Limb-fitting workshops need a left above-knee prosthetic leg with an electronically controlled knee, for active wearers of up to 150 kg. The knee must swing in step with the wearer, then bear weight on level ground and on stairs. If its supply fails, it must not give way suddenly.

The workshop fits each leg to one person, sets its angles with hand tools and repairs it from stock. Its stock follows the common modular system: 34 mm tube, and pyramids 16 mm across the top with 14° faces on a dome of 25 mm radius, held by four M8 set screws. The leg is worn all day under trousers, in rain, shower and pool, and the wearer kneels on it.

| Need | Target or limit |
|---|---|
| Volume | 1,000 legs a year, each for a different limb |
| Wearer | up to 150 kg |
| Knee's resistance to bending | 225 Nm, from straight to 90° |
| Load against either end of the knee's travel | 100 Nm |
| Twist about the leg's axis | 50 Nm |
| Knee bend | at least 120° |
| Angle setting at socket, knee and ankle | at least 6° each way |
| Mass of the whole leg | at most 4.2 kg |
| Knee with its cover | at most 100 mm wide, 130 mm deep |
| Knee axis above the floor | 530 mm ± 10 mm, other heights with the same knee and foot |
| Foot | size 27, worn in a shoe |
| Use on one charge | 120 h |
| Water | IP68 for everything electrical |
| Structural standard | ISO 10328 |

# The design

## What 150 kg does to a knee

The wearer weighs 150 × 9.81 = 1,472 N. The hardest case for the knee is 225 Nm on stairs. At either end of travel it takes 100 Nm. At the ankle, full weight on the forefoot leaf's tip, 141 mm ahead, gives 1,472 × 0.141 = 208 Nm.

## Brake the knee, don't drive it

A motor at the knee would work at 225 W when it turns at only 1 rad/s against 225 Nm. A 2,000 mAh cell holds 7.4 Wh, which is two minutes of that. The hip already swings the leg, so the knee only needs a controlled brake.

A rotary vane damper round the axle is one way. A vane 54 mm wide, between radii of 12 and 30 mm, would need 110 bar, but it must seal along flat edges and corners. A linear oil damper seals with round rings and uses the empty calf, so I take that.

## A crank that keeps its lever on stairs

The damper hangs between a pivot low in the shin and a 28 mm crank, set 52° back from upright. Its lever is 17.6 mm in the straight knee, 28 mm near 55° and 22 mm at 90°. The straight knee decides: 225 / 0.0176 = 12.8 kN. On a 26 mm bore (531 mm²) that is 241 bar, just under the relief valve's 250. A 24 mm bore would need 283 bar, and the relief valve would open.

The lever runs out near 135°, where the crank meets an acetal pad on the frame. In extension the piston lands on the gland's nose: 100 / 0.0176 = 5.7 kN on 129 mm², or 44 MPa. A rubber washer cushions the last 0.5 mm.

A spring-loaded piston takes up the rod's volume and the growth of warm oil. Its 4 to 8 bar also push the rod out, which helps the knee to straighten.

## Two small valves instead of one large one

Bending and straightening need different resistance within one stride. One shared valve would have to move at every reversal, so each direction has its own rotary spool, and check valves part the flows. The spools are hardened 420 stainless, ground to 0.012 mm of play.

The oil pushes on each 3 mm stem with only 3 to 6 N. I estimate under 5 mNm of friction, against 10 mNm rated and 26 mNm stalled from a 50:1 gearmotor. A quarter turn at 1,000°/s takes 0.09 s. A capacitor on the valve board turns both spools to their safe setting when supply or data fail.

## Hinge and frame

The head is milled from 7075. It turns on two drawn-cup needle bearings round a hardened 18 mm axle. Each carries (12.8 − 1.5) / 2 = 5.7 kN of its 17.3 kN static rating. Pressed steel caps draw onto the axle's 10° cones and take out its play.

The frame could be milled, but it would start as a 5.4 kg block and be hollowed through narrow openings. Investment casting in A356-T6 gives the walls, bosses, lugs and pivot pocket in one piece at this volume. The wall is 2 mm, and 4.5 mm along the damper's line. The thick bosses at the lower pivot need chills, so that they freeze before the wall that feeds them. Axle and pivot are bored in one holding, because the damper needs them parallel.

The lower pin is pressed into the frame by only 0.005 mm, and each pin is picked to suit its bore. A fit of 0.02 mm would alone stress the bore to about 150 MPa in however thick a boss; a quarter of it leaves about 38 MPa. Circlips keep the pin from wandering, and the PTFE-lined bush slips before the pin turns in the frame.

## Socket, tube and angle setting

Every limb differs, so a mould for the socket would serve once. It is printed in PA12 powder from the wearer's shape. Suction holds it, with a valve low on the inner side; a belt would add bulk at the hip. A keyed aluminium anchor and the pyramid's flange clamp its 12 mm floor with one M12 screw. Slackened, that screw lets the fitter turn the knee under the socket.

Hardened stainless pyramids sit at socket, knee and ankle. A 34 mm tube, cut to length, sets the wearer's height.

## A foot of carbon leaves, bought complete

The forefoot leaf is 50 × 7 mm at its root, and its tip lies 156 mm ahead of that: 230 Nm / 408 mm³ = 563 MPa at full weight. Carbon/epoxy bears this at every step, with a handbook fatigue strength of about 750 MPa. Steel leaves of the same size would weigh 0.87 kg instead of 0.17 kg and take the leg past 4.2 kg. Leaf making needs its own curing and fatigue proof, so I buy a certified 150 kg unit. The TPU base spring, rubber heel wedge, its seat and the EPDM shell are moulded to suit.

## Electronics behind the kneecap

The main board and cell share one gasketed module in the frame's front. Its milled 7075 lid is the kneecap and passes kneeling loads to lugs and rails of the frame. Each case is sealed by itself and the frame drains; sealing the whole frame would need a moving seal round the damper. Charging is inductive, through a cover in the calf, so there is no socket to leak.

No cable crosses the knee axis. The damper rocks about 8°, so its leads have slack and part at sealed plugs behind a window. Strain gauges at the tube's foot measure load and ankle moment.

## Assembly and service

The damper is built, filled and tested first, then pinned to the head. Flexion stop, electronics module, charger and angle sensor go into the frame. Head and damper are lowered in from above, followed by lower pin, axle and caps. Tube, rubber protector, foot, adapter and socket come last. For service the foot comes off together with its pyramid, the protector strips off downward, and the module comes out forward on six screws. The tube clamp's two screws are reached through holes in the protector.

## Check against the brief

- **Wearer and ISO 10328:** missed until the frame is stronger, as the next point shows; the rest is to be tested, above all the printed socket.
- **225 Nm to 90°:** met by the bearings, up to about 100°; by the oil only if the relief valve never opens below 241 bar. That is just 4% under its setting, so its tolerance must be agreed with the maker and each damper checked. Missed by the frame; the head is to be tested. With 0.02 mm of press fit at the lower pin I estimate a peak near 160 MPa in the frame, against a yield of about 185, and have counted the full moment in the straight knee as an overload, not an every-step load. That margin of 1.16 is too thin where a crack means a fall, and the lighter fit relieves only the pin's bore. Before release the frame's ties and pivot bosses must grow thicker. How thick is still to be worked out, until strength and fatigue sums hold with 225 Nm as a repeated load and cast frames pass ISO 10328. The added metal comes out of the 0.5 kg still free. The model doesn't have it yet: it still shows the thinner ties and bosses.
- **100 Nm at the ends:** the stops' faces hold by calculation, with 44 MPa on the gland, which yields near 500, and about 32 MPa on the acetal pad, which yields near 65; the frame's cross bar behind the pad is to be tested.
- **50 Nm twist:** to be tested. The M12 screw must pull about 24 kN at a friction of 0.15 and a radius of 14 mm, the middle of the anchor's hub, which takes the clamping force.
- **Bend:** met, 135°.
- **Angle setting:** met, 7° each way; the first setting uses 5° at the socket and 4° at knee and ankle.
- **Mass:** met by estimate, 3.7 kg.
- **Knee size:** met, under 89 mm wide and 117 mm deep.
- **Knee height:** met, 532 mm; the tube's length sets other heights.
- **Foot:** size 27 met, with a shell about 275 mm long; fit in the shoe to be tested.
- **Charge:** 2,000 mAh / 12 mA = 167 h, to be tested in use.
- **IP68:** to be tested, case by case.
- **Supply failure:** to be tested; the capacitor must bring both spools to their safe setting.
- **Volume:** the processes suit 1,000 a year; not costed.
- **Modular stock:** met, with 34 mm tube, pyramids 16 mm across the top with 14° faces on domes of 25 mm radius, and four M8 set screws at each.
- **Gait, kneeling and pool:** not shown yet. Wearers must try the valves' timing, the lid and its rails need a kneeling load test, and the 7075, the 420 and the bearing steel a corrosion test in pool water.

Three weak spots remain. The compensator spring would have an estimated fatigue safety of only 0.9 to 1.0 with tumbled wire, so it is shot peened; its life is still to be tested. The first castings need X-rays at the pivot bosses. The delivered foot must be measured before the moulds for base spring, wedge, seat and shell are cut.

design.py (build123d, millimetres) builds the pieces and their assembly, and ends with product, the parts list, where each made piece names the folder of its shop programs. Its other words: bodies: what moves as one, the first standing still; joins: how the copies of a body hold; joints: a tree, each at 0 in the pose drawn; holds_by: the pair that keeps a setting, or hand, or load; lifted: off the floor for this move; stops: copies that meet at the end of a range; loops: pins that close a linkage; springs: their two ends; order: each copy with the way it comes from, and how far; show: about six seconds of the product at work; stands: false if it is held, hung or bolted down; mounted: what a wall, door or bench holds; comes_out: pulls right out; carries: the load of its use; yearly: how many are made in a year; spec: the ratings, loads, sizes and flows of such a product; drives: what moves each axis; harnesses: wires and cables with their ends, holds and runs, cut to length. Part 1 of 4:

FILE: design.py
"""Left above-knee prosthesis: suction socket, hydraulic microprocessor knee, sensor tube and leaf-spring foot."""
import functools
import math

from build123d import *


# ---- Alignment: toes toward -y, outer side toward +x
ANKLE_HEIGHT = 122  # floor to the centre of the foot's dome
SHANK_LENGTH = 418  # between the centres of the foot's and the knee's domes
LEAN, TOE_OUT, ADDUCTION = 4, 15, 5
KNEE_RANGE, PYRAMID_RANGE, VALVE_RANGE = 135, 7, 90
WEARER_KG = 150
KNEE_NM, STOP_NM, OIL_BAR = 1.5 * WEARER_KG, 100, 250  # on stairs, against either end stop, and where the damper's relief valve opens
TWIST_NM = 50  # about the leg's axis, as in ISO 10328
SKIN_WALL = 2.4  # protector and foot shell, thin enough to be stripped off their cores
RUN, BOND, PRESS, LIGHT_PRESS = 0.03, 0.1, 0.02, 0.005  # on the diameter: play of running and of bonded fits, interference of pressed ones and of the lower pin in the cast frame

# ---- Modular pyramid and receiver of the 30/34 mm modular limb system, with four M8 set screws; heights count from the dome's centre
DOME_R, DOME_FOOT, PYRAMID_NECK = 25, 15, 25.5
PYRAMID_TOP, PYRAMID_W, PYRAMID_CORNERS, PYRAMID_SLOPE = 35, 16, 18.5, 14
FLANGE_D, FLANGE_UNDER = 43, 13
ROOT_R = 1.5  # at the foot of the pyramid's faces
FLANGE_FLAT, TONGUE, TONGUE_Y = 17, (28, 14, 8), -10  # the knee pyramid's tongue sets it square to the axle
TONGUE_SCREW, TONGUE_SCREW_X, TONGUE_THREAD = (8, 30), 7, 11
PEG_D, PEG_FOOT = 18, -8  # the foot's pyramid stands in its adapter and is the upper bolt's nut
SEAT_Z, CAVITY_D, CAVITY_TOP = 19.5, 28.4, 38
POCKET_D, BOSS_SPAN, BOSS_FROM = 28, 25, 23  # four flats in the cavity give each set screw a full diameter of thread
SET_SCREW_D, SET_SCREW_Z, SET_SCREW_WAY = 8, 31.5, 15
SET_SCREW_KINDS = {"Short set screw": 12, "Set screw": 14, "Long set screw": 16}  # the fitter takes the length that ends nearest to flush
RECEIVER_D, RECEIVER_FLATS = 41, 34.5
ADAPTER_LENGTH, ADAPTER_D = 75, 32
DOME_SPAN = ADAPTER_LENGTH + 2 * SEAT_Z
COARSE = {1.6: 0.35, 2: 0.4, 2.5: 0.45, 3: 0.5, 4: 0.7, 5: 0.8, 6: 1, 8: 1.25, 10: 1.5, 12: 1.75}


def dome_d(z):
    return 2 * math.sqrt(DOME_R**2 - z**2)


# Turned outlines are (diameter, z) from the lower end up; a third number is the radius of the arc that leads there.
DOME = [(dome_d(DOME_FOOT), DOME_FOOT), (PYRAMID_CORNERS, dome_d(PYRAMID_CORNERS / 2) / 2, DOME_R), (PYRAMID_CORNERS, SET_SCREW_Z), (PYRAMID_CORNERS - 1.5, PYRAMID_TOP)]
KNEE_PYRAMID = [(FLANGE_D, FLANGE_UNDER), (FLANGE_D, DOME_FOOT - 0.4), (FLANGE_D - 0.8, DOME_FOOT), *DOME]
FOOT_PYRAMID = [(PEG_D - 1.5, PEG_FOOT), (PEG_D - BOND, PEG_FOOT + 0.7), (PEG_D - BOND, dome_d(PEG_D / 2) / 2), (PYRAMID_CORNERS, dome_d(PEG_D / 2) / 2), *DOME[2:]]
RECEIVER_NOSE = [(34, SEAT_Z), (RECEIVER_D, 23)]
RECEIVER_SEAT = [(dome_d(SEAT_Z), SEAT_Z), (CAVITY_D, dome_d(CAVITY_D / 2) / 2, DOME_R), (CAVITY_D, BOSS_FROM)]
ADAPTER_END = [*RECEIVER_NOSE, (RECEIVER_D, 33), (ADAPTER_D, 40.5), (ADAPTER_D, DOME_SPAN / 2)]

# ---- Socket, about the centre of its dome: z, centre x, centre y, half width, half depth
SOCKET_ROWS = [(-17, 4, 0, 28, 26), (-10, 5, 0, 38, 36), (3, 6, -1, 49, 45), (23, 9, -4, 60, 54), (46, 13, -7, 69, 63), (69, 18, -8, 75, 69), (90, 22, -8, 79, 73),
               (170, 28, -11, 87, 81), (270, 29, -16, 91, 85)]
BRIM_FROM, BRIM_DRAW = 114, (0, 0.02, 0.1, 0.3, 0.6, 0.87)  # from this height on the wall draws in under the ischial seat
SOCKET_WALLS, BRIM_WALL = [(0, 8), (30, 5.2), (55, 3.6), (80, 3), (BRIM_FROM, 3)], 4  # z and thickness; the wall thickens again toward the brim
BRIM_Z, BRIM_RISE, BRIM_R = 223, 30, 9  # where the brim begins to roll outward: low at the groin, high at the hip
BRIM, ISCHIAL_SEAT, ISCHIAL_BEARING = (0, 55, 4), (12, 80, 14), 120  # how far the wall draws in, angle of the flare, width of the shelf
# The socket's floor is clamped between the pyramid's flange and the anchor. One screw from inside draws them together, and locks the knee's rotation
SOCKET_FLOOR, SOCKET_SEAT, SOCKET_FLANGE, SOCKET_SCREW = 7, -11, 52, (12, 20)
ANCHOR_D, ANCHOR_T, ANCHOR_HUB, ANCHOR_KEYS = 66, 6, 36, (6, 10)  # keys: number and diameter
PILOT_D, PILOT_H, PILOT_THREAD, PILOT_GROOVE = 20, 9, 14, (17.6, 4, 6.1)
ANCHOR = [(ANCHOR_HUB - 1, SOCKET_SEAT), (ANCHOR_HUB, SOCKET_SEAT + 0.5), (ANCHOR_HUB, SOCKET_FLOOR - ANCHOR_T - 2), (ANCHOR_HUB + 4, SOCKET_FLOOR - ANCHOR_T), (ANCHOR_D, SOCKET_FLOOR - ANCHOR_T), (ANCHOR_D, SOCKET_FLOOR)]
ANCHOR_BORE = [(PILOT_D + 1, SOCKET_SEAT), (PILOT_D, SOCKET_SEAT + 1), (PILOT_D, SOCKET_SEAT + PILOT_H + 0.3)]
SOCKET_PYRAMID = [(PILOT_D - 1, -SOCKET_SEAT - PILOT_H), (PILOT_D - BOND, 0.5 - SOCKET_SEAT - PILOT_H), (PILOT_D - BOND, -SOCKET_SEAT), (SOCKET_FLANGE, -SOCKET_SEAT),
                  (SOCKET_FLANGE, DOME_FOOT - 0.4), (SOCKET_FLANGE - 0.8, DOME_FOOT), *DOME]
END_PAD = (66, 2)
VALVE_AT, VALVE_BEARING, VALVE_DIP = (-38, -38, 25), 228, 29
VALVE_THREAD, VALVE_END = (24, 1.5), -5  # seat and cap end within the socket's wall
VALVE_NECK, VALVE_BOSS = 30, (45, 9)
VALVE_SEAT = [(VALVE_NECK - 1, VALVE_END), (VALVE_NECK - BOND, VALVE_END + 0.5), (VALVE_NECK - BOND, 0), (44, 0), (44, 3), (42, 4)]
VALVE_SEAT_BORE = [(VALVE_THREAD[0], VALVE_END), (VALVE_THREAD[0], 0.8), (25.4, 0.8), (25.4, 3.4), (26.2, 4)]
VALVE_CAP = [(22, VALVE_END), (VALVE_THREAD[0], VALVE_END + 1), (VALVE_THREAD[0], 4), (40, 4), (42, 5), (42, 10), (30, 16, 6)]
VALVE_CAP_BORE = [(18, VALVE_END), (18, 11), (2.5, 11), (2.5, 13), (16, 13), (16, 16)]
VALVE_RELIEF, VENT_D, VENT_CIRCLE = (22, 1, 4), 2, 8  # the seal is stretched into the relief, and comes out with the cap
VALVE_FLUTES = (36, 2.5, 0.4)  # number, cutter's diameter, depth: a grip for wet fingers

# ---- Knee, about its axle
TUBE_Y, DOME_Z = -8, 7.5  # the tube's axis runs through the centre of the knee's dome
CRANK, CRANK_ANGLE = 28, 52  # from upright toward the back
CRANK_AT = (CRANK * math.sin(math.radians(CRANK_ANGLE)), CRANK * math.cos(math.radians(CRANK_ANGLE)))
PIVOT_AT = (-26, -189)  # the damper's line stays behind the axle over the whole range
HEAD_W, HEAD_TOP, HEAD_NOSE, HEAD_RAMP, HEAD_CHIN = 39, DOME_Z + FLANGE_UNDER, -29.5, 12, -26
TONGUE_SEAT = -8.5  # z of the face under the pyramid's screws
FORK_W, FORK_GAP, FORK_ROOT, LUG_R = 30, 15.4, 13.2, 10
ROD_GAP, ROD_ROOT, ROD_ROOM = 13, 10.5, 1.3  # a narrower slot in the fork's root; its floor slopes with the rod
HUB_D, HUB_W, AXLE_WAY = 32, 54, 18.5  # the head's two hubs carry the bearings close to the frame's cheeks
# Two drawn-cup needle bearings HK1816 behind G18x24x3 seals: 17.3 kN static against 5.6 kN each at the knee's full moment
AXLE_D, AXLE_LENGTH, AXLE_BORE, AXLE_WEB, NEEDLE, AXLE_SEAL = 18, 65, 12.5, 24, (24, 16), 3
NEEDLE_SEAT = (NEEDLE[0] - 0.03, NEEDLE[1] + AXLE_SEAL + 0.1)  # R6, for a drawn cup in light alloy
THRUST_WASHER, AXLE_SCREW = (30, 1), (4, 30)
# Each cap is pressed into its cheek and drawn onto the axle's cone, with a gap left under its floor
BOSS_FACE, CAP_D, CAP_T, CAP_H, CAP_FACE = HUB_W / 2 + THRUST_WASHER[1] + 0.05, 21, 2.5, 7.2, 35.5
CONE_LENGTH, CONE_ANGLE = 4.5, 10
ANGLE_MAGNET = (36, HUB_D + BOND, 4)
SENSOR_SIZE, SENSOR_AT = (12, 8, 7.5), (-2, -23)  # the angle sensor is screwed to the outer boss
SENSOR_SCREW, SENSOR_SCREWS, SENSOR_GRIP, SENSOR_THREAD = (2, 10), 7, 5.3, 5.5
PIN_D, BUSH_D, EYE_W, EYE_D, EYE_FLAT = 10, 12, 15, 21, 11
EYE_CROWN = 9.1  # the rear set screw and its key pass over the rod's eye
CIRCLIP = (9.6, 1.1, 1)  # DIN 471-10: groove diameter, groove width, thickness
FLANK_ANGLE = 270 - CRANK_ANGLE - KNEE_RANGE  # between the crank and the normal of its underside, which looks straight ahead in the fully bent knee
HUB_R = LUG_R + CRANK * math.cos(math.radians(FLANK_ANGLE))
STOP_PAD, STOP_NOTCH, STOP_SCREW_X = (46, 10, 3), 5.5, 18.5  # wedge-shaped pads take 7.5, 15 or 22.5 degrees off the range
STOP_AT, STOP_BAR, STOP_THREAD = (-HUB_R - STOP_PAD[2], -23.5), (12, 15), 6.5  # the frame's cross bar carries the flexion stop


def cone_d(x):
    """The axle's diameter at a distance from the knee's middle."""
    return JOURNAL_D - 2 * (x - AXLE_LENGTH / 2 + CONE_LENGTH) * math.tan(math.radians(CONE_ANGLE))


JOURNAL_D = AXLE_D - 0.005  # h5
AXLE_END = [(JOURNAL_D, AXLE_LENGTH / 2 - CONE_LENGTH), (cone_d(AXLE_LENGTH / 2), AXLE_LENGTH / 2)]
AXLE = [*((d, -z) for d, z in AXLE_END[::-1]), *AXLE_END]
AXLE_CAP = [(CAP_D - 0.4, -CAP_H), (CAP_D + PRESS, 0.6 - CAP_H), (CAP_D + PRESS, -0.3), (CAP_D - 0.6, 0)]
AXLE_CAP_BORE = [(cone_d(CAP_FACE - depth), -depth) for depth in (CAP_H, CAP_T)]
ACCESS_SPAN, CIRCLIP_LIFT = 40, 0.6  # between the lower pivot's spot faces; its circlips stand off them, so that their lugs clear the rounded corners
PIVOT_WIDTHS = (FORK_W, ACCESS_SPAN + 2 * CIRCLIP_LIFT)  # between the circlips of the upper and of the lower pin; both are pressed in, and the eyes turn on them


def pin_outline(width):
    end = [(PIN_D + PRESS, width / 2 + 1.9), (PIN_D - 0.4, width / 2 + 2.5)]
    return [*((d, -z) for d, z in end[::-1]), *end]


def pin_grooves(width):
    """A groove is its root diameter, and where it begins and ends."""
    return [(CIRCLIP[0], low, low + CIRCLIP[1]) for low in (width / 2, -width / 2 - CIRCLIP[1])]


# Faceted sections: z, y of the front, (x, y) of the four corners of one side from front to back, y of the back.
SHIN_ROWS = [(-249, -33.5, (11, -33), (25.5, -19), (25.5, 3), (14, 20.5), 22), (-238, -36, (11, -35.5), (28, -20), (28, 6), (16, 25), 27),
             (-220, -39, (12, -38.5), (30.5, -21), (30.5, 9), (18, 29), 32), (-190, -45.5, (14, -44.5), (34.5, -22), (34.5, 14), (20, 35.5), 39),
             (-155, -52.5, (16, -51.5), (38.5, -25), (38, 20), (23, 42), 46), (-115, -59.5, (19, -58.5), (42, -28), (41.5, 24), (27, 48), 51),
             (-80, -61, (21, -60), (41, -29), (39, 24), (27, 48.5), 51.5), (-34, -61, (23, -59.5), (40, -29), (37, 24), (27, 48.5), 51.5)]
CAP_ROWS = [(-62, -63.2, (25, -61.8), (42.5, -30), (39.8, 32), (30, 56), 59), (2, -65.5, (32.5, -62), (44.5, -29), (35, 32), (28, 56), 59)]
CROWN_ROWS = [CAP_ROWS[-1], (12, -62, (31, -58.5), (43.5, -27), (35, 32), (28, 56), 59), (20, -52.5, (27, -50), (41.5, -22), (35, 32), (28, 56), 59),
              (24.5, -39, (21, -37), (36, -15), (33, 32), (26, 56), 59)]
CROWN_ROOM = [(11, -58.5, (27, -55.5), (35.6, -28), (35.6, 25), (25, 46), 49), (16.5, -52, (25, -49.5), (35.7, -23), (35.7, 25), (25, 46), 49),
              (20.2, -43, (21, -41), (35.8, -16), (35.8, 25), (25, 46), 49), (21.5, -38, (19, -36), (34, -13), (32, 25), (23, 46), 49)]
PROTECTOR_RIBS = [-190, -163, -136, -112, -86, -60, -35]  # z of the ribs that bear on the frame
CAP_EDGE = [(-70, -50), (-56, -55), (-22, -47), (8, -36), (70, -36)]  # y, z of the knee cap's lower edge
CALF_OPENING = [(-14, 36), (-3, 24), (9, 19), (13.5, 2), (9.5, -16), (2, -44), (13, -69), (36, -103), (44, -116), (49, -136), (75, -142)]  # y, z
CROWN_OPENING, HEM_R, SHIN_CORNER, CAP_CORNER = 56, 3.5, 9, 14
# Flutes on both sides of the protector: z, degrees from the front, depth.
FLUTES = [[(-118, 70, -0.3), (-142, 55, 0.6), (-168, 45, 1.2), (-200, 41, 1.2), (-234, 37, -0.3)], [(-60, 21, -0.3), (-72, 20, 0.9), (-100, 18, 0.9), (-124, 17.5, 0.6), (-146, 17.5, -0.3)],
          [(1, 27, -0.3), (6, 27.5, 0.9), (12, 28, 1.1), (17, 29, 1.1), (21.5, 30, -0.4)], [(-57, 36, -0.3), (-66, 40, 0.6), (-82, 51, 0.7), (-102, 66, 0.6), (-116, 70, -0.3)],
          [(-36, 80, -0.3), (-27, 81, 0.7), (-10, 84, 0.7), (6, 88, 0.7), (16, 91, -0.3)]]
SHIN_CREASE = [(-128, -15, -0.3), (-128, -11, 0.6), (-128, 11, 0.6), (-128, 15, -0.3)]  # across the front, where the shin begins to recede
FLUTE_R = 2.5
KEY_HOLE, CHARGER_WINDOW = 5, 32  # in the protector, for the tube clamp's 4 mm key and as the seat of the charger's nose
FRAME_WALL, TIE_WALL, FRAME_CORNER = 2, 4.5, 10
# Seen from the side (y, z): the wall is thick along the damper's line and round the charger
FRAME_TIES = [[(-18, 30), (30, 30), (16, -70), (-18, -104), (-20, -158), (0, -205), (-70, -205), (-70, -66), (-32, -64), (-18, -44)], [(30, -158), (60, -158), (60, -178), (30, -178)]]
PIVOT_BOSS, PIVOT_BOSS_Y = [(-179, 16), (-155, 33)], (-46, -16)  # z and x of the slope on which the lower pivot's bosses run out into the wall, and their front and back
FRAME_ROWS = [(-196, -41.4, (13.2, -40.4), (28.5, -22), (25.5, 3), (13.5, 16), 18.5), (-172, -46.3, (14, -45.4), (32, -24), (31, 15), (19, 35.5), 39),
              (-150, -50, (15, -49), (34, -25), (34, 21), (21, 39.5), 43),
              (-110, -55.5, (17, -54.5), (34.4, -27), (34.4, 23), (24, 44.5), 47.5), (0, -56.7, (22, -55.7), (35.5, -30), (35.5, 25), (25, 46), 49),
              (20, -57, (22, -56), (35.7, -30), (35.7, 25), (25, 46.3), 49.3)]
FRAME_OPENING = [(-75, -12), (-50, -4), (-9, 20), (10.5, 20), (21, 2), (14, -16), (3.5, -44), (12.5, -69.5), (34, -103), (37, -134), (75, -137)]
NECKS = [(41, -226), (45, -209)]  # diameter and z of the frame's round lower end
CHEEK_BOSS = [(BOSS_FACE, -17, -25), (34, -29, -100)]  # x, y of the front and z of the foot: the axle's bosses run out into the cheeks
ACCESS_D, ACCESS_R, EYE_POCKET = 17, 1.5, (15.8, 11.5, 4)  # the lower pivot's spot faces with their corner radius; width, radius and corners of the cast pocket for the damper's eye
BOWL_PLAY, BOWL_CORNER = 0.9, 3  # round the damper's lock ring
PLUG_WINDOW, PLUG_WINDOW_Z = (30, 46), -122  # in the frame's front, for the damper's two plugs
CHARGER_AT, CHARGER_D, CHARGER_H, COIL, CHARGER_MAGNET = (40.5, -153), 30, 4.7, (26, 13, 2.5), (12, 0, 3)
CHARGER_EAR, CHARGER_SCREW_X = 6, 18.5
TUBE_D, TUBE_WALL, TUBE_PLAY = 34, 2.5, 0.1  # 34 mm modular tube
FRAME_FOOT, FRAME_FLOOR, TUBE_TOP, SLEEVE_D = -246, -197, -201, 38
CABLE_WAY, SLIT = 28, 2
GATE_LAND, GATE_Z = (14, 22.5, 16), -217  # the flat behind the neck, on which the casting is fed
SLEEVE = [(SLEEVE_D - 0.8, FRAME_FOOT), (SLEEVE_D - RUN, FRAME_FOOT + 0.4), (SLEEVE_D - RUN, NECKS[0][1])]
SLEEVE_BORE = [(TUBE_D + TUBE_PLAY + 1, FRAME_FOOT), (TUBE_D + TUBE_PLAY, FRAME_FOOT + 0.5), (TUBE_D + TUBE_PLAY, TUBE_TOP)]
COLLAR_D, COLLAR_H, COLLAR_EAR, COLLAR_SCREWS = 45, 20, (10, 27), (22.8, (5.5, 15))  # the ear's corner is level with the screws' seats
CLAMP_SCREW, CLAMP_HEAD_ROOM = (5, 20), (9, 5.2)  # tightened to 7 Nm; diameter and height of the room for a head

# ---- Damper, along z from its lower pivot
EYE_SPAN = math.dist(CRANK_AT, PIVOT_AT)
DAMPER_TILT = math.degrees(math.atan2(CRANK_AT[0] - PIVOT_AT[0], CRANK_AT[1] - PIVOT_AT[1]))
LEVER = CRANK * math.sin(math.radians(CRANK_ANGLE - DAMPER_TILT))  # about the straight knee's axle: the shortest up to 100 degrees
BORE_D, ROD_D, BARREL_D, STROKE, DAMPER_SWING = 26, 12, 32, 49, (5.2, -3.1)  # it swings forward and back
BARREL, BULKHEAD, BLOCK, BLOCK_BACK = (14, 148), (56, 71), (48, 77), 41
CAP_THREAD, CAP_CORE, SEAL_LEAD = (28, 1, 8.5), (27, 10), 30  # the lead-in's angle to the axis
MOUTH = [(CAP_THREAD[0], 0), (CAP_THREAD[0], CAP_THREAD[2]), (CAP_CORE[0], CAP_THREAD[2]), CAP_CORE,
         (BORE_D, CAP_CORE[1] + (CAP_CORE[0] - BORE_D) / 2 / math.tan(math.radians(SEAL_LEAD)))]  # diameter and depth, at both ends of the barrel
SEAL_ROOT, SEAL_DEPTHS, SPIGOT = 23.6, (11.4, 13.5), 15  # gland and end cap seal in the bore, beyond the thread's core
GALLERY_AT, GALLERY_D, RIB_R = (-8, -17.5), 5, 5.5  # leads from the rod side down to the extension valve
SPOOL_X, SPOOL_Y, SPOOL_D, SPOOL_FLOOR, SPOOL_SEAT = 8, 26, 8, 51, 20
PASSAGE_D, PORT_Z, RETURN_Z = 4.2, 66, 53.8
PASSAGES = [(SPOOL_X, PORT_Z, 0), (-SPOOL_X, PORT_Z, GALLERY_AT[1] + 2), (SPOOL_X, RETURN_Z, 7), (-SPOOL_X, RETURN_Z, 7)]  # x, z, y at which each ends
CHECK_VALVE, CHECK_X, CHECK_THREAD, PLUG_THREAD = (10, 1, 7.2), 7, 8.8, 7.5  # the valve's thread, pitch and length
CHECK_BORES = [(CHECK_X, BULKHEAD[1] + 0.5), (-CHECK_X, PORT_Z + 0.5)]  # x and top: they refill the piston side and the rod side
RELIEF_VALVE, RELIEF_Y, RELIEF_THREAD = (8, 1, 11), -8.5, 12.5  # it opens from the piston side to the compensator
LEAD_WAY = (37.4, 3)  # y and diameter of the hole through the valve block, in which the servo's lead is potted
# The bumper cushions the last 0.5 mm inside the gland's nose; then the piston lands on the nose, which sets the straight knee and takes its load.
GLAND_FOOT, GLAND_NOSE, BUMPER, PISTON_H = BARREL[1] - SPIGOT, (24.6, 21, 2), (18, 2.5), 10
PISTON_TOP = GLAND_FOOT - GLAND_NOSE[2]
TRANSFER_SLOT = (16, 10, GLAND_FOOT - 3, 3)  # diameter, offset toward the gallery, z, height
TRANSFER_RELIEF = [(BORE_D, TRANSFER_SLOT[2] - 2.4), (27.4, TRANSFER_SLOT[2]), (27.4, GLAND_FOOT), (BORE_D, GLAND_FOOT + 1.2)]  # a 16 degree ramp closes the glide ring on its way in
GLAND = [(GLAND_NOSE[0], -GLAND_NOSE[2]), (GLAND_NOSE[0], 0), (BORE_D - 0.05, 0.7), (BORE_D - 0.05, 7), (CAP_THREAD[0], 8), (CAP_THREAD[0], SPIGOT), (31, SPIGOT), (31, 16.5), (30, 17)]
GLAND_LIP = 1  # between the gland's foot and its seal groove
GLAND_GROOVES = [(SEAL_ROOT, GLAND_LIP, SPIGOT - SEAL_DEPTHS[0]), (26.6, SPIGOT - 2, SPIGOT)]
BORE_BACKUP_RING = (BORE_D, SEAL_ROOT, 0.7)  # behind the gland's bore seal, which bears the rod side's pressure
BORE_BACKUP_Z = GLAND_GROOVES[0][2] - BORE_BACKUP_RING[2]
ROD_BUSH, WIPER = (14, 8), (16, 3)
GLAND_BORE = [(GLAND_NOSE[1], -GLAND_NOSE[2]), (GLAND_NOSE[1], 0), (ROD_BUSH[0] + 0.6, 0), (ROD_BUSH[0], 0.3), ROD_BUSH, (ROD_D + 0.2, ROD_BUSH[1]),
              (ROD_D + 0.2, 17 - WIPER[1]), (WIPER[0], 17 - WIPER[1]), (WIPER[0], 17)]
ROD_GROOVE, WRENCH_HOLES = (15.45, 8.9, 12.6), (3, 23, 3)
BACKUP_RING = (15.4, ROD_D, 1)  # behind the rod seal, which it keeps out of the gap round the rod
BACKUP_Z = ROD_GROOVE[2] - BACKUP_RING[2]
# The end cap is turned until its eye lies square to the valve block, a quarter turn at most, and is then locked by the ring.
LOCK_RING, RING_NOTCHES = (33, 3.5, 1), (6, 3, 1)  # diameter, height and chamfer; number, cutter's diameter and depth of the notches for its socket
END_CAP_Z = BARREL[0] + SPIGOT
END_CAP = [(4, -math.sqrt(EYE_D**2 - 16) / 2), (EYE_D, 0, EYE_D / 2), (EYE_D, EYE_FLAT - 4.5), (CAP_THREAD[0], EYE_FLAT - 1), (CAP_THREAD[0], 21),
           (BORE_D - 0.05, 22), (BORE_D - 0.05, END_CAP_Z - 0.4), (BORE_D - 0.8, END_CAP_Z)]
END_CAP_GROOVE = (SEAL_ROOT, BARREL[0] + SEAL_DEPTHS[0], BARREL[0] + SEAL_DEPTHS[1])
# The spring holds the oil at 4 to 8 bar, which drives the rod out with 50 to 90 N: the extension assist.
SPRING_POCKET, SPRING_FLOOR, SPRING = 21, 15, dict(wire=2.8, outer=20.5, active_coils=6, free_length=48.3, fitted_length=36)
PISTON = [(BORE_D - 1, 0), (BORE_D - 0.08, 0.5), (BORE_D - 0.08, PISTON_H - 0.5), (BORE_D - 1, PISTON_H)]
PISTON_GROOVE, GLIDE_RING = (18.5, 2.6, 5.8), (BORE_D, 22.8, 3)  # ISO 7425-1 groove for a PTFE ring on an O-ring
# A pin wrench draws the piston against the rod's shoulder with 18 Nm, so that the stud feels only a quarter of each step's load.
PISTON_COUNTERSINK, PISTON_WRENCH_HOLES = 8.6, (3, 13.5, 2.5)  # the countersink clears the radius of the rod's relief; diameter, spacing and depth
PISTON_SEAL_Z = PISTON_TOP - PISTON_H + sum(PISTON_GROOVE[1:]) / 2
COMPENSATOR = [(BORE_D - 1, 0), (BORE_D - 0.2, 0.5), (BORE_D - 0.2, 10.5), (BORE_D - 1, 11)]
COMPENSATOR_POCKET, COMPENSATOR_GROOVE = 8.5, (SEAL_ROOT, 2, 4.1)  # with its crown on the bulkhead, the seal is still below the return ports
COMPENSATOR_Z = SPRING_FLOOR + SPRING["fitted_length"] - COMPENSATOR_POCKET
ROD_THREAD, ROD_NECK = (8, 1, 9.5), 6.6
ROD_SHOULDER = PISTON_TOP - EYE_SPAN
ROD = [(ROD_NECK, ROD_SHOULDER - ROD_THREAD[2]), (ROD_THREAD[0], ROD_SHOULDER - ROD_THREAD[2] + 0.6), (ROD_THREAD[0], ROD_SHOULDER), (ROD_D - 0.4, ROD_SHOULDER), (ROD_D - RUN, ROD_SHOULDER + 1),
       (ROD_D - RUN, -math.sqrt(EYE_D**2 - (ROD_D - RUN)**2) / 2), (EYE_D, 0, EYE_D / 2), (math.sqrt(EYE_D**2 - 4 * EYE_CROWN**2), EYE_CROWN, EYE_D / 2)]
ROD_RELIEF = 2.5  # width of the round groove behind the thread
# The oil presses the 3 mm stem outward with 3 to 6 N; collar and seal then take under 5 mN m, and a quarter turn takes 0.1 s.
STEM_D, STEM_H, STEM_COLLAR, SPOOL_PLAY = 3, 6.3, (4.2, 0.3), 0.012
SPOOL_GLAND_D, SPOOL_GLAND_H, SPOOL_SEAL = 11, 3.4, (4.7, 1.4)  # the seal runs on the stem, in a recess that the retainer closes
SPOOL = [(SPOOL_D - 1, -18), (SPOOL_D - SPOOL_PLAY, -17.5), *((d, -SPOOL_GLAND_H - STEM_COLLAR[1]) for d in (SPOOL_D - SPOOL_PLAY, STEM_COLLAR[0])),
         *((d, -SPOOL_GLAND_H) for d in (STEM_COLLAR[0], STEM_D - RUN)), (STEM_D - RUN, STEM_H - 0.3), (STEM_D - 0.6, STEM_H)]
SPOOL_GLAND = [(SPOOL_GLAND_D - 0.7, -SPOOL_GLAND_H), (SPOOL_GLAND_D - BOND, 0.3 - SPOOL_GLAND_H), (SPOOL_GLAND_D - BOND, 0)]
SPOOL_GLAND_BORE = [(STEM_D + 0.1, -SPOOL_GLAND_H), (STEM_D + 0.1, -SPOOL_SEAL[1]), (SPOOL_SEAL[0], -SPOOL_SEAL[1]), (SPOOL_SEAL[0], 0)]
DRAIN_GROOVE, BALANCE_GROOVE = (6.8, -5.8, -4.6), (6.6, -9.6, -8.4)
SPOOL_BORES = [(4, 7.5), (2, 13.6)]  # diameter and depth from the tip
CROSS_HOLES = [(3, PORT_Z - BLOCK[1] - 1), (1, sum(DRAIN_GROOVE[1:]) / 2)]  # diameter and z of the metering hole and of the drain
METERING_NOTCH = (0.8, 0.5, 18)  # width, depth, and degrees by which it trails the hole
DRIVE_FLAT, SPOOL_COUPLING = 1, (5, 7)  # the stem ends in the D of the motor's 3 mm shaft, and a sleeve joins the two
# The retainer is of magnetic steel, and walls each magnet in on all sides but its sensor's: one valve shifts the other's reading by 0.5 degrees at most.
RETAINER, RETAINER_FLOOR, MAGNET_POCKET, VALVE_MAGNET = (28, 12.6, 6), 1, 9, (6, 2.5)
MAGNET_Z = RETAINER_FLOOR + 0.2
COUPLING_Z = MAGNET_Z + VALVE_MAGNET[1]
CARRIER_LEG, CARRIER_DECK, CARRIER_SCREWS = (5.6, 7), (26, 13, 2), (-4.4, -0.4)
MOTOR, MOTOR_SCREWS = (10, 12, 24), 9
SERVO_CASE, SERVO_CASE_Y, CASE_WALL, CASE_DRAFT, SERVO_EARS = (32, 23.6, 53), 29.2, 1.2, 0.75, (13, 14.6)
SERVO_BOARD, SERVO_BOARD_Z, SERVO_BOARD_HOLES, BOARD_T, BOARD_HOLE = (27, 35), 12, (-14.6, -9.6), 1, 2.2  # one screw goes into the retainer, one into the carrier
BOARD_SEATS, BOARD_THREAD = [(0, CARRIER_DECK[1] / 2, base + SERVO_BOARD_Z + y) for base, y in zip((RETAINER[2], 0), SERVO_BOARD_HOLES)], (2, 3.6)
STORE_TAB = (15.6, 15.5)  # the board runs on between the motors' plugs, under the store
SERVO_HOLES = [*[(0, SPOOL_Y + y, 2) for y in CARRIER_SCREWS], *[(side * SERVO_EARS[0], SERVO_EARS[1], 2.5) for side in (1, -1)]]  # x, y, thread
SERVO_THREAD, SERVO_PLUG_X, EAR_T = 6, 10.3, 1.5

# ---- Electronics: one sealed module, screwed into the frame's front. Its metal lid is the kneecap, and the cell floats in it between two pads
BOARD_CASE, BOARD_CASE_AT, BOSS_TOP = (39, 80, 9.8), (-35.5, -40), 3.8
LID_H, LID_FACE, LID_WALL, LID_FLANGE, LID_CORNER, LID_BEVEL, LID_COVE = 12.6, 2.5, 1.8, 2.5, 4.2, 3, 2
CASE_FLANGE, FLANGE_T = (51.6, 86), 1.5
GASKET, GASKET_R, GASKET_SEAT = (2.5, 1.5), 1.5, 1.2  # width and thickness, inner corners, depth of its recess
MODULE_SCREW, MODULE_THREAD, MODULE_LUG = (2.5, 10), 5.6, (9, 8.4)
MODULE_SCREWS = [(side * 23.2, y) for side in (1, -1) for y in (-32, 0, 32)]
MODULE_SEAT = BOARD_CASE[2] - GASKET_SEAT - FLANGE_T
MAIN_BOARD, MAIN_BOARD_HOLES = (34, 52), [(13.5, 15), (-13.5, 0)]
MAIN_PLUGS = {"Coil": (-12, -1), "Tube": (-4.4, -1), "Servo": (4, -1), "Moment gauge": (12.4, -1), "Angle sensor": (12.4, 1), "Battery": (5, 1)}  # x, and the end that it faces
VIBRATOR_AT, CELL_SHIFT, BRASS_INSERT, PADDING = (-8, 33), -11.5, (3.2, 2, 3), (30, 46, 1)
GROMMET, GROMMET_Z, GROMMET_SQUEEZE = (2.6, 4, 5.6), 4.6, 0.4  # bore, hole in the wall, flange; the neck is larger than the hole
ANGLE_OUTLET, CELL = 35, (34, 50, 10)

# ---- Tube adapter, about the centre of the foot's dome
TUBE_FOOT, SENSOR_TOP, TUBE_BOARD_D = 45, 75, 26
TUBE_LENGTH = SHANK_LENGTH - DOME_Z + TUBE_TOP - TUBE_FOOT
TUBE_SEAT = (TUBE_D - 2 * TUBE_WALL + 0.4, 47)  # diameter and depth to which the drawn tube is bored true
SENSOR_SPIGOT, GAUGE_BORE = TUBE_SEAT[0] - BOND, 25
SENSOR_BODY = [*RECEIVER_NOSE, (RECEIVER_D, 34), (37, 36), (37, TUBE_FOOT - 1), (35, TUBE_FOOT), (SENSOR_SPIGOT, TUBE_FOOT), (SENSOR_SPIGOT, SENSOR_TOP - 0.5), (SENSOR_SPIGOT - 0.6, SENSOR_TOP)]
SENSOR_BORE = [(0, CAVITY_TOP + 2), (GAUGE_BORE, CAVITY_TOP + 2), (GAUGE_BORE, SENSOR_TOP - 1.5), (TUBE_BOARD_D + 0.3, SENSOR_TOP - 1.5), (TUBE_BOARD_D + 0.3, SENSOR_TOP)]
SENSOR_CAP_H, DRAIN_D = 15, 2  # the cap seals the tube board; water above it leaves by a hole on the inner side
SENSOR_CAP = [(SENSOR_SPIGOT - 0.6, 0), (SENSOR_SPIGOT, 0.5), (SENSOR_SPIGOT, SENSOR_CAP_H)]
SENSOR_CAP_BORE = [(TUBE_BOARD_D, 0), (TUBE_BOARD_D, SENSOR_CAP_H - CASE_WALL), (GROMMET[1], SENSOR_CAP_H - CASE_WALL), (GROMMET[1], SENSOR_CAP_H)]
DRAIN_Z = SENSOR_TOP + SENSOR_CAP_H + DRAIN_D - TUBE_FOOT

# ---- Foot, from the floor under its dome
FOOT_LENGTH = 275  # over the shell of a size 27 foot
# Shell slices above the sole: height, front, back, half widths at ball, waist and heel of the inner and of the outer side, share of the toes' outline, depth of their clefts.
SHELL_ROWS = [(0, -187, 67, 34, 24, 26, 43, 37, 30, 1, 5), (3, -195.5, 72, 38.5, 29, 30, 48, 43, 35, 1, 4.5), (9, -200, 75, 41, 33, 33, 51, 47, 39, 1, 3.5),
              (15, -195, 76.5, 41, 33, 34, 50.5, 47, 40, 1, 6), (19.5, -175, 77, 40, 33, 34, 49, 46, 40, 1, 14), (24, -149, 77, 38, 33, 33.5, 46, 44, 39.5, 0.9, 7),
              (29, -125, 77, 35.5, 32.5, 33, 42, 41, 39, 0.6, 0), (35, -104, 76, 32, 31, 32, 37, 39, 38, 0.3, 0), (48, -74, 73, 28.5, 31, 30, 32, 37, 36, 0, 0),
              (61, -55, 71, 28, 31, 27, 30, 35, 32, 0, 0), (72, -47, 71, 28, 32, 26, 29, 35, 31, 0, 0), (79, -47.5, 72, 29, 33, 27, 29.5, 36, 32, 0, 0), (83, -43, 68, 26, 30, 24, 26.5, 33, 29, 0, 0)]
SHELL_MOUTH = (75, -36, 63, 22, 27, 23, 21.5, 28, 24.5, 0, 0)
# The front of the widest slice, from the inner ball round the five toes to the outer one: x, setback from the front, share of the clefts' depth.
TOE_LINE = [(-41, 66, 0), (-39.5, 38, -0.3), (-37, 18, -0.6), (-32, 8, -0.8), (-24, 4.5, -0.9), (-16, 5.5, -0.5), (-10.5, 4.5, 1), (-6.5, 1.5, 0.1), (-1.5, 0, 0), (3.5, 1, 0.2), (6.5, 2.5, 1),
            (9, 3, 0.25), (13, 4.5, 0), (16.5, 7, 0.25), (19, 8.5, 1), (21.5, 10, 0.25), (25, 12.5, 0), (28.5, 16.5, 0.25), (31, 19, 1), (33.5, 22, 0.3), (37, 26, 0), (43, 35, 0), (48, 50, 0), (51, 74, 0)]
ANKLE_ROUND = 0.24  # share of a slice's length that its round front takes
TOE_GAP = (-10.4, -159, 2.4)  # x, how far back it goes, width
WINDOW_X, SHELL_WINDOW = 22, [(-86, 16), (-57, 46), (-36, 65), (0, 62), (46, 53), (57, 36), (50, 22), (-7, 19)]  # y, z
LEAF_W, LEAF_HEAD_W, LEAF_TOP, LEAF_FRONT, LEAF_GAP = 50, 26, ANKLE_HEIGHT + 11.5, 11.5, 0.5
FORE_T, COUPLING_T, HEEL_T = 7, 5, 5
LEAF_CORNER, LEAF_BLEND = 5, 9
TOE_W, COUPLING_W, LAP_END_W, HEEL_TIP_W, TOE_SLIT = 32, 40, 38, 30, (4, 22)  # the leaves narrow as their moment falls
LEAF_DROP, LEAF_TAPER, LEAF_SLOPE, LAP_SLOPE, HEEL_BEND_R = 49, 47, 26, 32, 30
TOE_BEND_R, TOE_RUN = 24, 38
COUPLING_RUN, HEEL_LAP, HEEL_SLOPE, HEEL_RADII, HEEL_RUN = 52, 30, 52, (26, 15), 11  # the heel's load opens its arch, which is wide so that the plies stay together
# Blanks: the number of a station (the start, then the end of each straight and bend), the distance past it, and the width there.
FORE_PLAN = [(0, 0, LEAF_HEAD_W), (0, LEAF_TAPER, LEAF_W), (2, 3, LEAF_W), (3, -30, TOE_W), (5, 0, TOE_W)]
COUPLING_PLAN = [(0, 0, LEAF_HEAD_W), (0, LEAF_TAPER, COUPLING_W), (2, 3, COUPLING_W), (3, -HEEL_LAP, LEAF_W), (3, 0, LAP_END_W)]
HEEL_PLAN = [(0, 0, LAP_END_W), (1, -2, LEAF_W), (2, 4, LEAF_W), (3, -4, HEEL_TIP_W), (5, 0, HEEL_TIP_W)]
FOOT_BOLTS = [(10, 35, LEAF_TOP - 10.5), (8, 30, LEAF_TOP - 29.5)]  # thread, length, z
BACKING_PLATE, BOLT_THREAD, BOLT_PLAY = (24, 40, 3), 15, 0.8
HEEL_SCREW, HEEL_SCREWS, NUT_D = (6, 12), (11, 10), 9  # x, distance from the coupling spring's end
SLEEVE_NUT = [(13, -3), (16, -1.5), (16, 0), (NUT_D - 0.2, 0), (NUT_D - 0.2, HEEL_T - 0.3), (NUT_D - 0.8, HEEL_T)]
FOOT_ADAPTER = [(28, -36), (32, -33), (36, -20), (36, -8), (dome_d(DOME_FOOT), 11), DOME[0], (PEG_D, dome_d(PEG_D / 2) / 2, DOME_R)]
ADAPTER_FACE = [(-20.5, 12), (-8.5, -14), (-1, -37)]  # y, z of the hollow front
BASE_SPRING_T, POCKET_WALL, POCKET_DEPTH = 2.8, 2.4, 8
BASE_PLAN = [(-28, -177), (-32, -122), (-21.5, -40), (-23.5, 20), (-21, 52), (-9, 64), (10, 64), (22, 52), (27, 20), (27, -40), (39, -110), (33, -150), (10, -177)]
SHELL_LIPS, SHELL_GRIP = (-166, 59), 0.3  # y of the edges of the lips that lock over the base spring's toe and heel, and how far lips and ribs are pressed aside
SIDE_RIBS, END_RIBS, RIB_H = (-135, -95, 30, 42), [(-19, -185), (3.5, -185), (-3, 70), (4, 70)], 7  # the ribs that centre the base spring in the shell
BASE_ARCH, BASE_SLIT = (-62, 7, 160), (3, 140)  # y at which it rises, its slope and its radii
WEDGE_W, WEDGE_SPAN, WEDGE_TOP, WEDGE_SLOPE, SEAT_TOP, SEAT_LAND = 24, (16, 35), 48, 12, 72, 1


# ---- Sketches and bodies that several pieces share
ON_BASE = (Align.CENTER, Align.CENTER, Align.MIN)
HANGING = (Align.CENTER, Align.CENTER, Align.MAX)


def half_section(outline):
    """The face between a turned outline and its axis."""
    points = [(0, outline[0][1])] * (outline[0][0] > 0) + list(outline) + [(0, outline[-1][1])] * (outline[-1][0] > 0)
    with BuildSketch(Plane.XZ) as sketch:
        with BuildLine():
            for a, b in zip(points, points[1:] + points[:1]):
                if len(b) > 2:
                    RadiusArc((a[0] / 2, a[1]), (b[0] / 2, b[1]), -b[2])
                else:
                    Line((a[0] / 2, a[1]), (b[0] / 2, b[1]))
        make_face()
    return sketch.sketch


def groove_section(root, low, high, open_to=60):
    """The section of a groove from its root diameter to the diameter at which it is open."""
    with BuildSketch(Plane.XZ) as sketch:
        with Locations(((root + open_to) / 4, (low + high) / 2)):
            Rectangle(abs(open_to - root) / 2, high - low)
    return sketch.sketch


def rounded_outline(plane, points, radius, sharp=()):
    """A polygon with rounded corners, closed through the sharp ones."""
    with BuildSketch(plane) as sketch:
        with BuildLine():
            FilletPolyline(*points, radius=radius, close=not sharp)
            if sharp:
                Polyline(points[-1], *sharp, points[0])
        make_face()
    return sketch.sketch

def drilled(at, along, d, depth, thread=None, point=140):
    """What a drill takes out from a point on; thread: diameter and depth of the tapped mouth."""
    tip = d / 2 / math.tan(math.radians(point / 2)) if point < 180 else 0
    mouth = [(thread[0], 0), (thread[0], thread[1]), (d, thread[1])] if thread else [(d, 0)]
    with BuildPart() as tool:
        revolve(half_section([*mouth, (d, depth), (0, depth + tip)]), Axis.Z)
    return Plane(at, z_dir=along).location * tool.part


def tapped(at, along, d, depth):
    """A blind tapped hole, drilled three pitches deeper."""
    return drilled(at, along, d - COARSE[d], depth + 3 * COARSE[d], (d, depth))


def eased(rows, count, spread=0.7):
    """Rows at even steps on curves that pass through the given ones and never overshoot them."""
    steps = [max(abs(v - u) for u, v in zip(a, b)) ** spread for a, b in zip(rows, rows[1:])]
    rates = [[(v - u) / h for u, v in zip(a, b)] for a, b, h in zip(rows, rows[1:], steps)]
    slopes = [rates[0], *([2 * p * q / (p + q) if p * q > 0 else 0 for p, q in zip(a, b)] for a, b in zip(rates, rates[1:])), rates[-1]]
    out = []
    for i in range(count):
        s, k = i * sum(steps) / (count - 1), 0
        while k < len(steps) - 1 and s > steps[k]:
            s, k = s - steps[k], k + 1
        t, h = s / steps[k], steps[k]
        out.append([(1 + 2 * t) * (1 - t)**2 * a + t * (1 - t)**2 * h * p + t * t * (3 - 2 * t) * b + t * t * (t - 1) * h * q for a, b, p, q in zip(rows[k], rows[k + 1], slopes[k], slopes[k + 1])])
    return out


def facet_corners(row, radius, inset=0):
    """Start, middle and end of each rounded corner of a faceted section."""
    z, front, *side, back = row
    points = [Vector(x, y, z) for x, y in [(0, front), *side, (0, back), *[(-x, y) for x, y in side[::-1]]]]
    corners = []
    for before, at, after in zip(points[-1:] + points, points, points[1:] + points[:1]):
        a, b = [(q - p).normalized().cross(Vector(0, 0, 1)) for p, q in ((before, at), (at, after))]
        r = radius * (4 if at.X == 0 else 1)
        centre = at - (a + b) * (r / (1 + a.dot(b)))
        corners.append([centre + way * (r - inset) for way in (a, (a + b).normalized(), b)])
    return corners


def facet_wire(row, radius, inset=0):
    corners = facet_corners(row, radius, inset)
    return Wire([edge for a, b in zip(corners, corners[1:] + corners[:1]) for edge in (Edge.make_three_point_arc(*a), Edge.make_line(a[2], b[0]))])


def facet_rows(rows, count):
    even = eased([(z, front, back, *(v for corner in side for v in corner)) for z, front, *side, back in rows], count, 1)
    return [(z, front, *zip(side[::2], side[1::2]), back) for z, front, back, *side in even]


def facet_body(rows, radius, count):
    """A body whose facets flow through the rows."""
    return Solid.make_loft([facet_wire(row, radius) for row in facet_rows(rows, count)])


def neck_wire(d, z):
    """A circle round the tube's axis, in as many arcs as a faceted section has edges."""
    centre = Vector(0, TUBE_Y, z)
    ways = [Vector(p.X, p.Y - TUBE_Y).normalized() for corner in facet_corners(FRAME_ROWS[0], FRAME_CORNER) for p in corner[::2]]
    return Wire([Edge.make_three_point_arc(*(centre + way * (d / 2) for way in (a, (a + b).normalized(), b))) for a, b in zip(ways, ways[1:] + ways[:1])])


@functools.cache
def frame_body(inset):
    necks = [neck_wire(d - 4 * inset, z) for d, z in NECKS]  # the wall doubles toward the tube
    return Solid.make_loft(necks + [facet_wire(row, FRAME_CORNER, inset) for row in FRAME_ROWS], ruled=True)


def opening(edge):
    """All that lies above and behind an edge seen from the side, with draft toward both sides."""
    with BuildPart() as tool:
        profile = rounded_outline(Plane.YZ, edge, 12, [(edge[-1][0], 60), (edge[0][0], 60)])
        for side in (1, -1):
            extrude(profile.moved(Pos(0, 1, 0.7)), 60, dir=(side, -0.03, -0.02))
    return tool.part


def between(rows, z):
    """The row of a table at a height."""
    a, b = next(((a, b) for a, b in zip(rows, rows[1:]) if z <= b[0]), rows[-2:])
    return [u + (v - u) * (z - a[0]) / (b[0] - a[0]) for u, v in zip(a, b)]


@functools.cache
def socket_table():
    return eased(SOCKET_ROWS, 211)


def socket_ring(place):
    """A closed curve round the socket; place gives its height and its depth under the outside at each bearing."""
    points = []
    for bearing in range(0, 360, 15):
        z, depth = place(bearing)
        (_, x, y, a, b), higher = (between(socket_table(), z + step) for step in (0, 1))
        inset = depth * math.hypot(1, higher[3] - a)
        points.append((x + (a - inset) * math.cos(math.radians(bearing)), y + (b - inset) * math.sin(math.radians(bearing)), z))
    return Wire([Edge.make_spline(points, periodic=True, parameters=list(range(len(points) + 1)))])


def level_ring(z, depth):
    return socket_ring(lambda bearing: (z, depth))


def brim_section(bearing):
    """Heights and depths up the outside of the brim, round its lip and down its inside."""
    share = max(math.cos(math.radians(bearing - ISCHIAL_BEARING)), 0) ** 4
    draw, flare, shelf = (plain + (seat - plain) * share for plain, seat in zip(BRIM, ISCHIAL_SEAT))
    start, half = BRIM_Z + BRIM_RISE * math.cos(math.radians(bearing)), BRIM_WALL / 2
    neck = [(Vector(BRIM_FROM + (start - BRIM_FROM) * k / len(BRIM_DRAW), half + draw * part), 0) for k, part in enumerate(BRIM_DRAW)]
    middle = neck + leaf_stations((2 * half, (start, half + draw), 0, [(-flare / 3, BRIM_R + half)] * 3 + [shelf]))
    lip = [beside(middle[-1], -half * math.cos(k * math.pi / 4), half * math.sin(k * math.pi / 4)) for k in (1, 2, 3)]
    walls = [SOCKET_WALLS[-1][1] * (1 - part) + BRIM_WALL * part for part in BRIM_DRAW] + [BRIM_WALL] * (len(middle) - len(neck))
    return [*(beside(station, -half) for station in middle), *lip, *(beside(station, wall - half) for station, wall in zip(middle[::-1], walls[::-1]))]


def shell_slice(h, front, back, in_ball, in_waist, in_heel, out_ball, out_waist, out_heel, toes, cleft):
    length, points = back - front, []
    for x, setback, share in TOE_LINE:
        across = x / TOE_LINE[-1 if x > 0 else 0][0]
        setback = toes * setback / FOOT_LENGTH + (1 - toes) * ANKLE_ROUND * (1 - math.sqrt(1 - across**2))
        points.append((across * (out_ball if x > 0 else -in_ball), front + setback * length + share * cleft, h))
    inner, outer = ([(way * w, front + s * length, h) for s, w in ((0.58, waist), (0.83, heel), (0.957, 0.64 * heel))] for way, waist, heel in ((-1, in_waist, in_heel), (1, out_waist, out_heel)))
    return [(0, back, h), *inner[::-1], *points, *outer]


def shell_wire(points):
    widest, run = shell_slice(*SHELL_ROWS[2]), [0]
    for a, b in zip(widest, widest[1:] + widest[:1]):
        run.append(run[-1] + math.dist(a, b) ** 0.85)
    return Wire([Edge.make_spline(points, periodic=True, parameters=run)])


def toe_gap(wall=0):
    with BuildPart() as tool:
        with BuildSketch():
            with Locations((TOE_GAP[0], TOE_GAP[1] - 30)):
                SlotOverall(60 + 2 * wall, TOE_GAP[2] + 2 * wall, rotation=90)
        extrude(amount=40, both=True)
    return tool.part


# ---- Socket
VALVE = Pos(VALVE_AT) * Rot(0, 0, VALVE_BEARING) * Rot(0, 90 + VALVE_DIP, 0)


def anchor_outline(z, play=0):
    """The anchor's flange, notched for the keys in the socket's floor."""
    with BuildSketch(Plane.XY.offset(z)) as sketch:
        Circle(ANCHOR_D / 2 + play)
        with PolarLocations(ANCHOR_D / 2, ANCHOR_KEYS[0]):
            Circle(ANCHOR_KEYS[1] / 2 - play, mode=Mode.SUBTRACT)
    return sketch.sketch


def make_socket():
    levels = [row[0] for row in socket_table()[::10] if row[0] < BRIM_FROM - 10]
    sections = {bearing: brim_section(bearing) for bearing in range(0, 360, 15)}
    upper, neck = [socket_ring(lambda bearing: sections[bearing][k]) for k in range(len(sections[0]))], len(BRIM_DRAW)
    outside = [level_ring(z, 0) for z in levels] + upper[:neck + 1]
    inside = upper[-neck - 1:] + [level_ring(*between(SOCKET_WALLS, z)) for z in [*(z for z in levels[::-1] if z > SOCKET_FLOOR + 4), SOCKET_FLOOR]]
    brim = [upper[neck + a:neck + b + 1] for a, b in ((0, 3), (3, 4), (4, 8), (8, 9), (9, 12))]  # roll, shelf, lip, shelf, roll
    skin = [face for rings in (outside, *brim, inside) for face in Shell.make_loft(rings).faces()]
    with BuildPart() as boss:
        with Locations(VALVE):
            Cylinder(VALVE_BOSS[0] / 2, VALVE_BOSS[1], align=HANGING)
        add(Solid.make_loft([level_ring(z, 2) for z in levels]), mode=Mode.SUBTRACT)
    with BuildPart() as part:
        add(Solid(Shell([Face(outside[0]), *skin, Face(inside[-1])])).fix())
        add(boss.part)
        with Locations(VALVE):
            Cylinder(VALVE_NECK / 2, 2 * VALVE_BOSS[1], align=HANGING, mode=Mode.SUBTRACT)
            Cylinder(VALVE_BOSS[0] / 2 - 0.3, VALVE_BOSS[1], align=ON_BASE, mode=Mode.SUBTRACT)
        revolve(half_section([(SOCKET_FLANGE + 1, -20), (SOCKET_FLANGE + 1, SOCKET_SEAT), (ANCHOR_HUB + 0.4, SOCKET_SEAT), *((d + 0.4, z) for d, z in ANCHOR[2:4])]), Axis.Z, mode=Mode.SUBTRACT)
        extrude(anchor_outline(SOCKET_FLOOR, 0.2), -ANCHOR_T, mode=Mode.SUBTRACT)
    return part.part


# ---- Protector
CHARGER = Pos(0, *CHARGER_AT) * Rot(90, 0, 0)  # z points into the calf
MODULE = Pos(0, *BOARD_CASE_AT) * Rot(90, 0, 0)  # on the case's floor; z points to the front
COLLAR = Pos(0, TUBE_Y, FRAME_FOOT + COLLAR_H) * Rot(0, 180, 0)  # its screws' heads look to the inner side
CLAMP_SCREWS = [COLLAR * Pos(COLLAR_EAR[0], COLLAR_SCREWS[0], z) * Rot(0, 90, 0) for z in COLLAR_SCREWS[1]]


def under_cap():
    return rounded_outline(Plane.YZ, CAP_EDGE, 20, [(CAP_EDGE[-1][0], -70), (CAP_EDGE[0][0], -70)])


@functools.cache
def protector_skin():
    with BuildPart() as cap:
        add(Solid.make_loft([facet_wire(row, CAP_CORNER) for row in CAP_ROWS], ruled=True))
        add(facet_body(CROWN_ROWS, CAP_CORNER, 7))
        extrude(under_cap(), 60, both=True, mode=Mode.SUBTRACT)
    with BuildPart() as skin:
        add(facet_body(SHIN_ROWS, SHIN_CORNER, 18))
        fillet(skin.faces().sort_by(Axis.Z)[0].edges(), HEM_R)
        add(cap.part)
    return skin.part


@functools.cache
def protector_room():
    """The shape of the frame with its electronics, and a pocket between each two ribs."""
    low = [(SHIN_ROWS[0][0] + SKIN_WALL, *SHIN_ROWS[0][1:]), *SHIN_ROWS[1:4]]
    shin = facet_rows(SHIN_ROWS, 430)
    with BuildPart() as cap:
        add(Solid.make_loft([facet_wire(row, CAP_CORNER, SKIN_WALL) for row in (CAP_ROWS[0], *CROWN_ROWS[:2])], ruled=True))
        extrude(under_cap().moved(Pos(0, 0, SKIN_WALL)), 60, both=True, mode=Mode.SUBTRACT)
        with Locations((0, 0, PROTECTOR_RIBS[-1])):
            Box(100, 140, SKIN_WALL, align=ON_BASE, mode=Mode.SUBTRACT)
    with BuildPart() as lid:
        extrude(lid_outline(LID_WALL + 0.1), BOARD_CASE[2] + LID_H + 0.1)
        chamfer(lid.faces().sort_by(Axis.Z)[-1].edges(), LID_BEVEL)
    with BuildPart() as room:
        add(Solid.make_loft([facet_wire(row, SHIN_CORNER, SKIN_WALL) for row in low] + [facet_wire(row, FRAME_CORNER) for row in FRAME_ROWS[1:-1] + CROWN_ROOM], ruled=True))
        for under, over in zip(PROTECTOR_RIBS, PROTECTOR_RIBS[1:]):
            rows = [min(shin, key=lambda row: abs(row[0] - z)) for z in (under + SKIN_WALL, (under + over) / 2, over)]
            add(Solid.make_loft([facet_wire(row, SHIN_CORNER, SKIN_WALL) for row in rows], ruled=True))
        add(cap.part)
        with Locations(MODULE):
            Box(CASE_FLANGE[0] + 0.6, CASE_FLANGE[1] + 0.6, BOARD_CASE[2] + LID_FLANGE + 0.1, align=ON_BASE)
            add(lid.part)
        with Locations(CLAMP_SCREWS[-1]):
            Cylinder(CLAMP_HEAD_ROOM[0] / 2, CLAMP_HEAD_ROOM[1], align=ON_BASE)
    return room.part


def flute(rows, section=Plane((0, 0, 0), x_dir=(1, -1, 0))):
    rings = []
    for z, bearing, depth in eased(rows, 9):
        way = Vector(0, -1).rotate(Axis.Z, bearing)
        skin_at = max((hit for hit, _ in protector_skin().find_intersection_points(Axis((0, TUBE_Y, z), way))), key=way.dot)
        rings.append(Wire.make_circle(FLUTE_R, Plane(skin_at + way * (FLUTE_R - depth), section.x_dir, section.z_dir)))
    return Solid.make_loft(rings)


def protector_outside():
    with BuildPart() as part:
        add(protector_skin())
        for rows in FLUTES:
            cutter = flute(rows)
            add([cutter, cutter.mirror(Plane.YZ)], mode=Mode.SUBTRACT)
        add(flute(SHIN_CREASE, Plane.YZ.rotated((0, 0, 180))), mode=Mode.SUBTRACT)
        add(opening(CALF_OPENING), mode=Mode.SUBTRACT)
        with Locations((0, TUBE_Y, 0)):
            Cylinder(CROWN_OPENING / 2, 40, align=ON_BASE, mode=Mode.SUBTRACT)
        with Locations((0, TUBE_Y, SHIN_ROWS[0][0])):
            Cylinder(TUBE_D / 2 + 1, 20, mode=Mode.SUBTRACT)
        with Locations(*CLAMP_SCREWS):
            Cylinder(KEY_HOLE / 2, 30, align=ON_BASE, mode=Mode.SUBTRACT)
        with Locations(CHARGER):
            Cylinder(CHARGER_WINDOW / 2, 20, mode=Mode.SUBTRACT)
    return part.part


def make_protector():
    with BuildPart() as part:
        add(protector_outside())
        add(protector_room(), mode=Mode.SUBTRACT)
    return part.part


# ---- Foot shell
def base_plan(grow=0):
    with BuildSketch() as sketch:
        add(rounded_outline(Plane.XY, BASE_PLAN, 10))
        if grow:
            offset(amount=grow)
    return sketch.sketch


def shell_room():
    """The last: one wall inside the skin and the floors of its clefts, with a slot for each lip and rib."""
    grid = [[Vector(p) for p in shell_slice(h, front + 0.7 * cleft, *rest, 0.3 * cleft)] for h, front, *rest, cleft in eased(SHELL_ROWS, 22)]
    slices = [[p - (row[(k + 1) % len(row)] - row[k - 1]).cross(over[k] - under[k]).normalized() * SKIN_WALL for k, p in enumerate(row)]
              for under, row, over in zip(grid[:1] + grid, grid, grid[1:] + grid[-1:])]
    floor, roof = ([Vector(p.X, p.Y, z) for p in slices[end]] for end, z in ((0, SKIN_WALL), (-1, SHELL_ROWS[-1][0] - SKIN_WALL)))
    with BuildPart() as room:
        add(Solid.make_loft([shell_wire(points) for points in (floor, *slices[1:-1], roof)]))
        extrude(Face(shell_wire(shell_slice(*SHELL_MOUTH))), 28, dir=(0, 0, 1))
        add(toe_gap(SKIN_WALL), mode=Mode.SUBTRACT)
        for y, side in zip(SHELL_LIPS, (Align.MAX, Align.MIN)):
            with Locations((0, y, SKIN_WALL + BASE_SPRING_T - SHELL_GRIP)):
                Box(120, 50, SKIN_WALL, align=(Align.CENTER, side, Align.MIN), mode=Mode.SUBTRACT)
        with BuildSketch():
            with Locations(*[(0, y) for y in SIDE_RIBS]):
                Rectangle(120, SKIN_WALL)
            with Locations(*END_RIBS):
                Rectangle(SKIN_WALL, 36)
            add(base_plan(-SHELL_GRIP), mode=Mode.SUBTRACT)
        extrude(amount=RIB_H, mode=Mode.SUBTRACT)
    return room.part


def shell_outside():
    with BuildPart() as part:
        add(Solid.make_loft([shell_wire(shell_slice(*row)) for row in eased(SHELL_ROWS, 30)]))
        add(toe_gap(), mode=Mode.SUBTRACT)
        extrude(rounded_outline(Plane.YZ.offset(WINDOW_X), SHELL_WINDOW, 4), 60, dir=(1, 0, 0), mode=Mode.SUBTRACT)
    return part.part


def make_foot_shell():
    with BuildPart() as part:
        add(shell_outside())
        add(shell_room(), mode=Mode.SUBTRACT)
    return part.part


# ---- Carbon foot: three carbon/epoxy leaves with their fibres mainly lengthwise, bolted to a pyramid adapter.
LEAF_STEP = (FORE_T + COUPLING_T) / 2 + LEAF_GAP


def leaf_stations(leaf):
    """Place and heading of a leaf's middle line after each of its straights and bends (angle, radius)."""
    _, at, heading, steps = leaf
    stations = [(Vector(at), heading)]
    for step in steps:
        at, heading = stations[-1]
        if isinstance(step, tuple):
            angle, radius = step
            chord = 2 * radius * math.sin(math.radians(abs(angle) / 2))
            stations.append((at + Vector(chord, 0).rotate(Axis.Z, heading + angle / 2), heading + angle))
        else:
            stations.append((at + Vector(step, 0).rotate(Axis.Z, heading), heading))
    return stations


def beside(station, left, ahead=0):
    """(y, z) of a point to the left of a station."""
    point = station[0] + Vector(ahead, left).rotate(Axis.Z, station[1])
    return point.X, point.Y
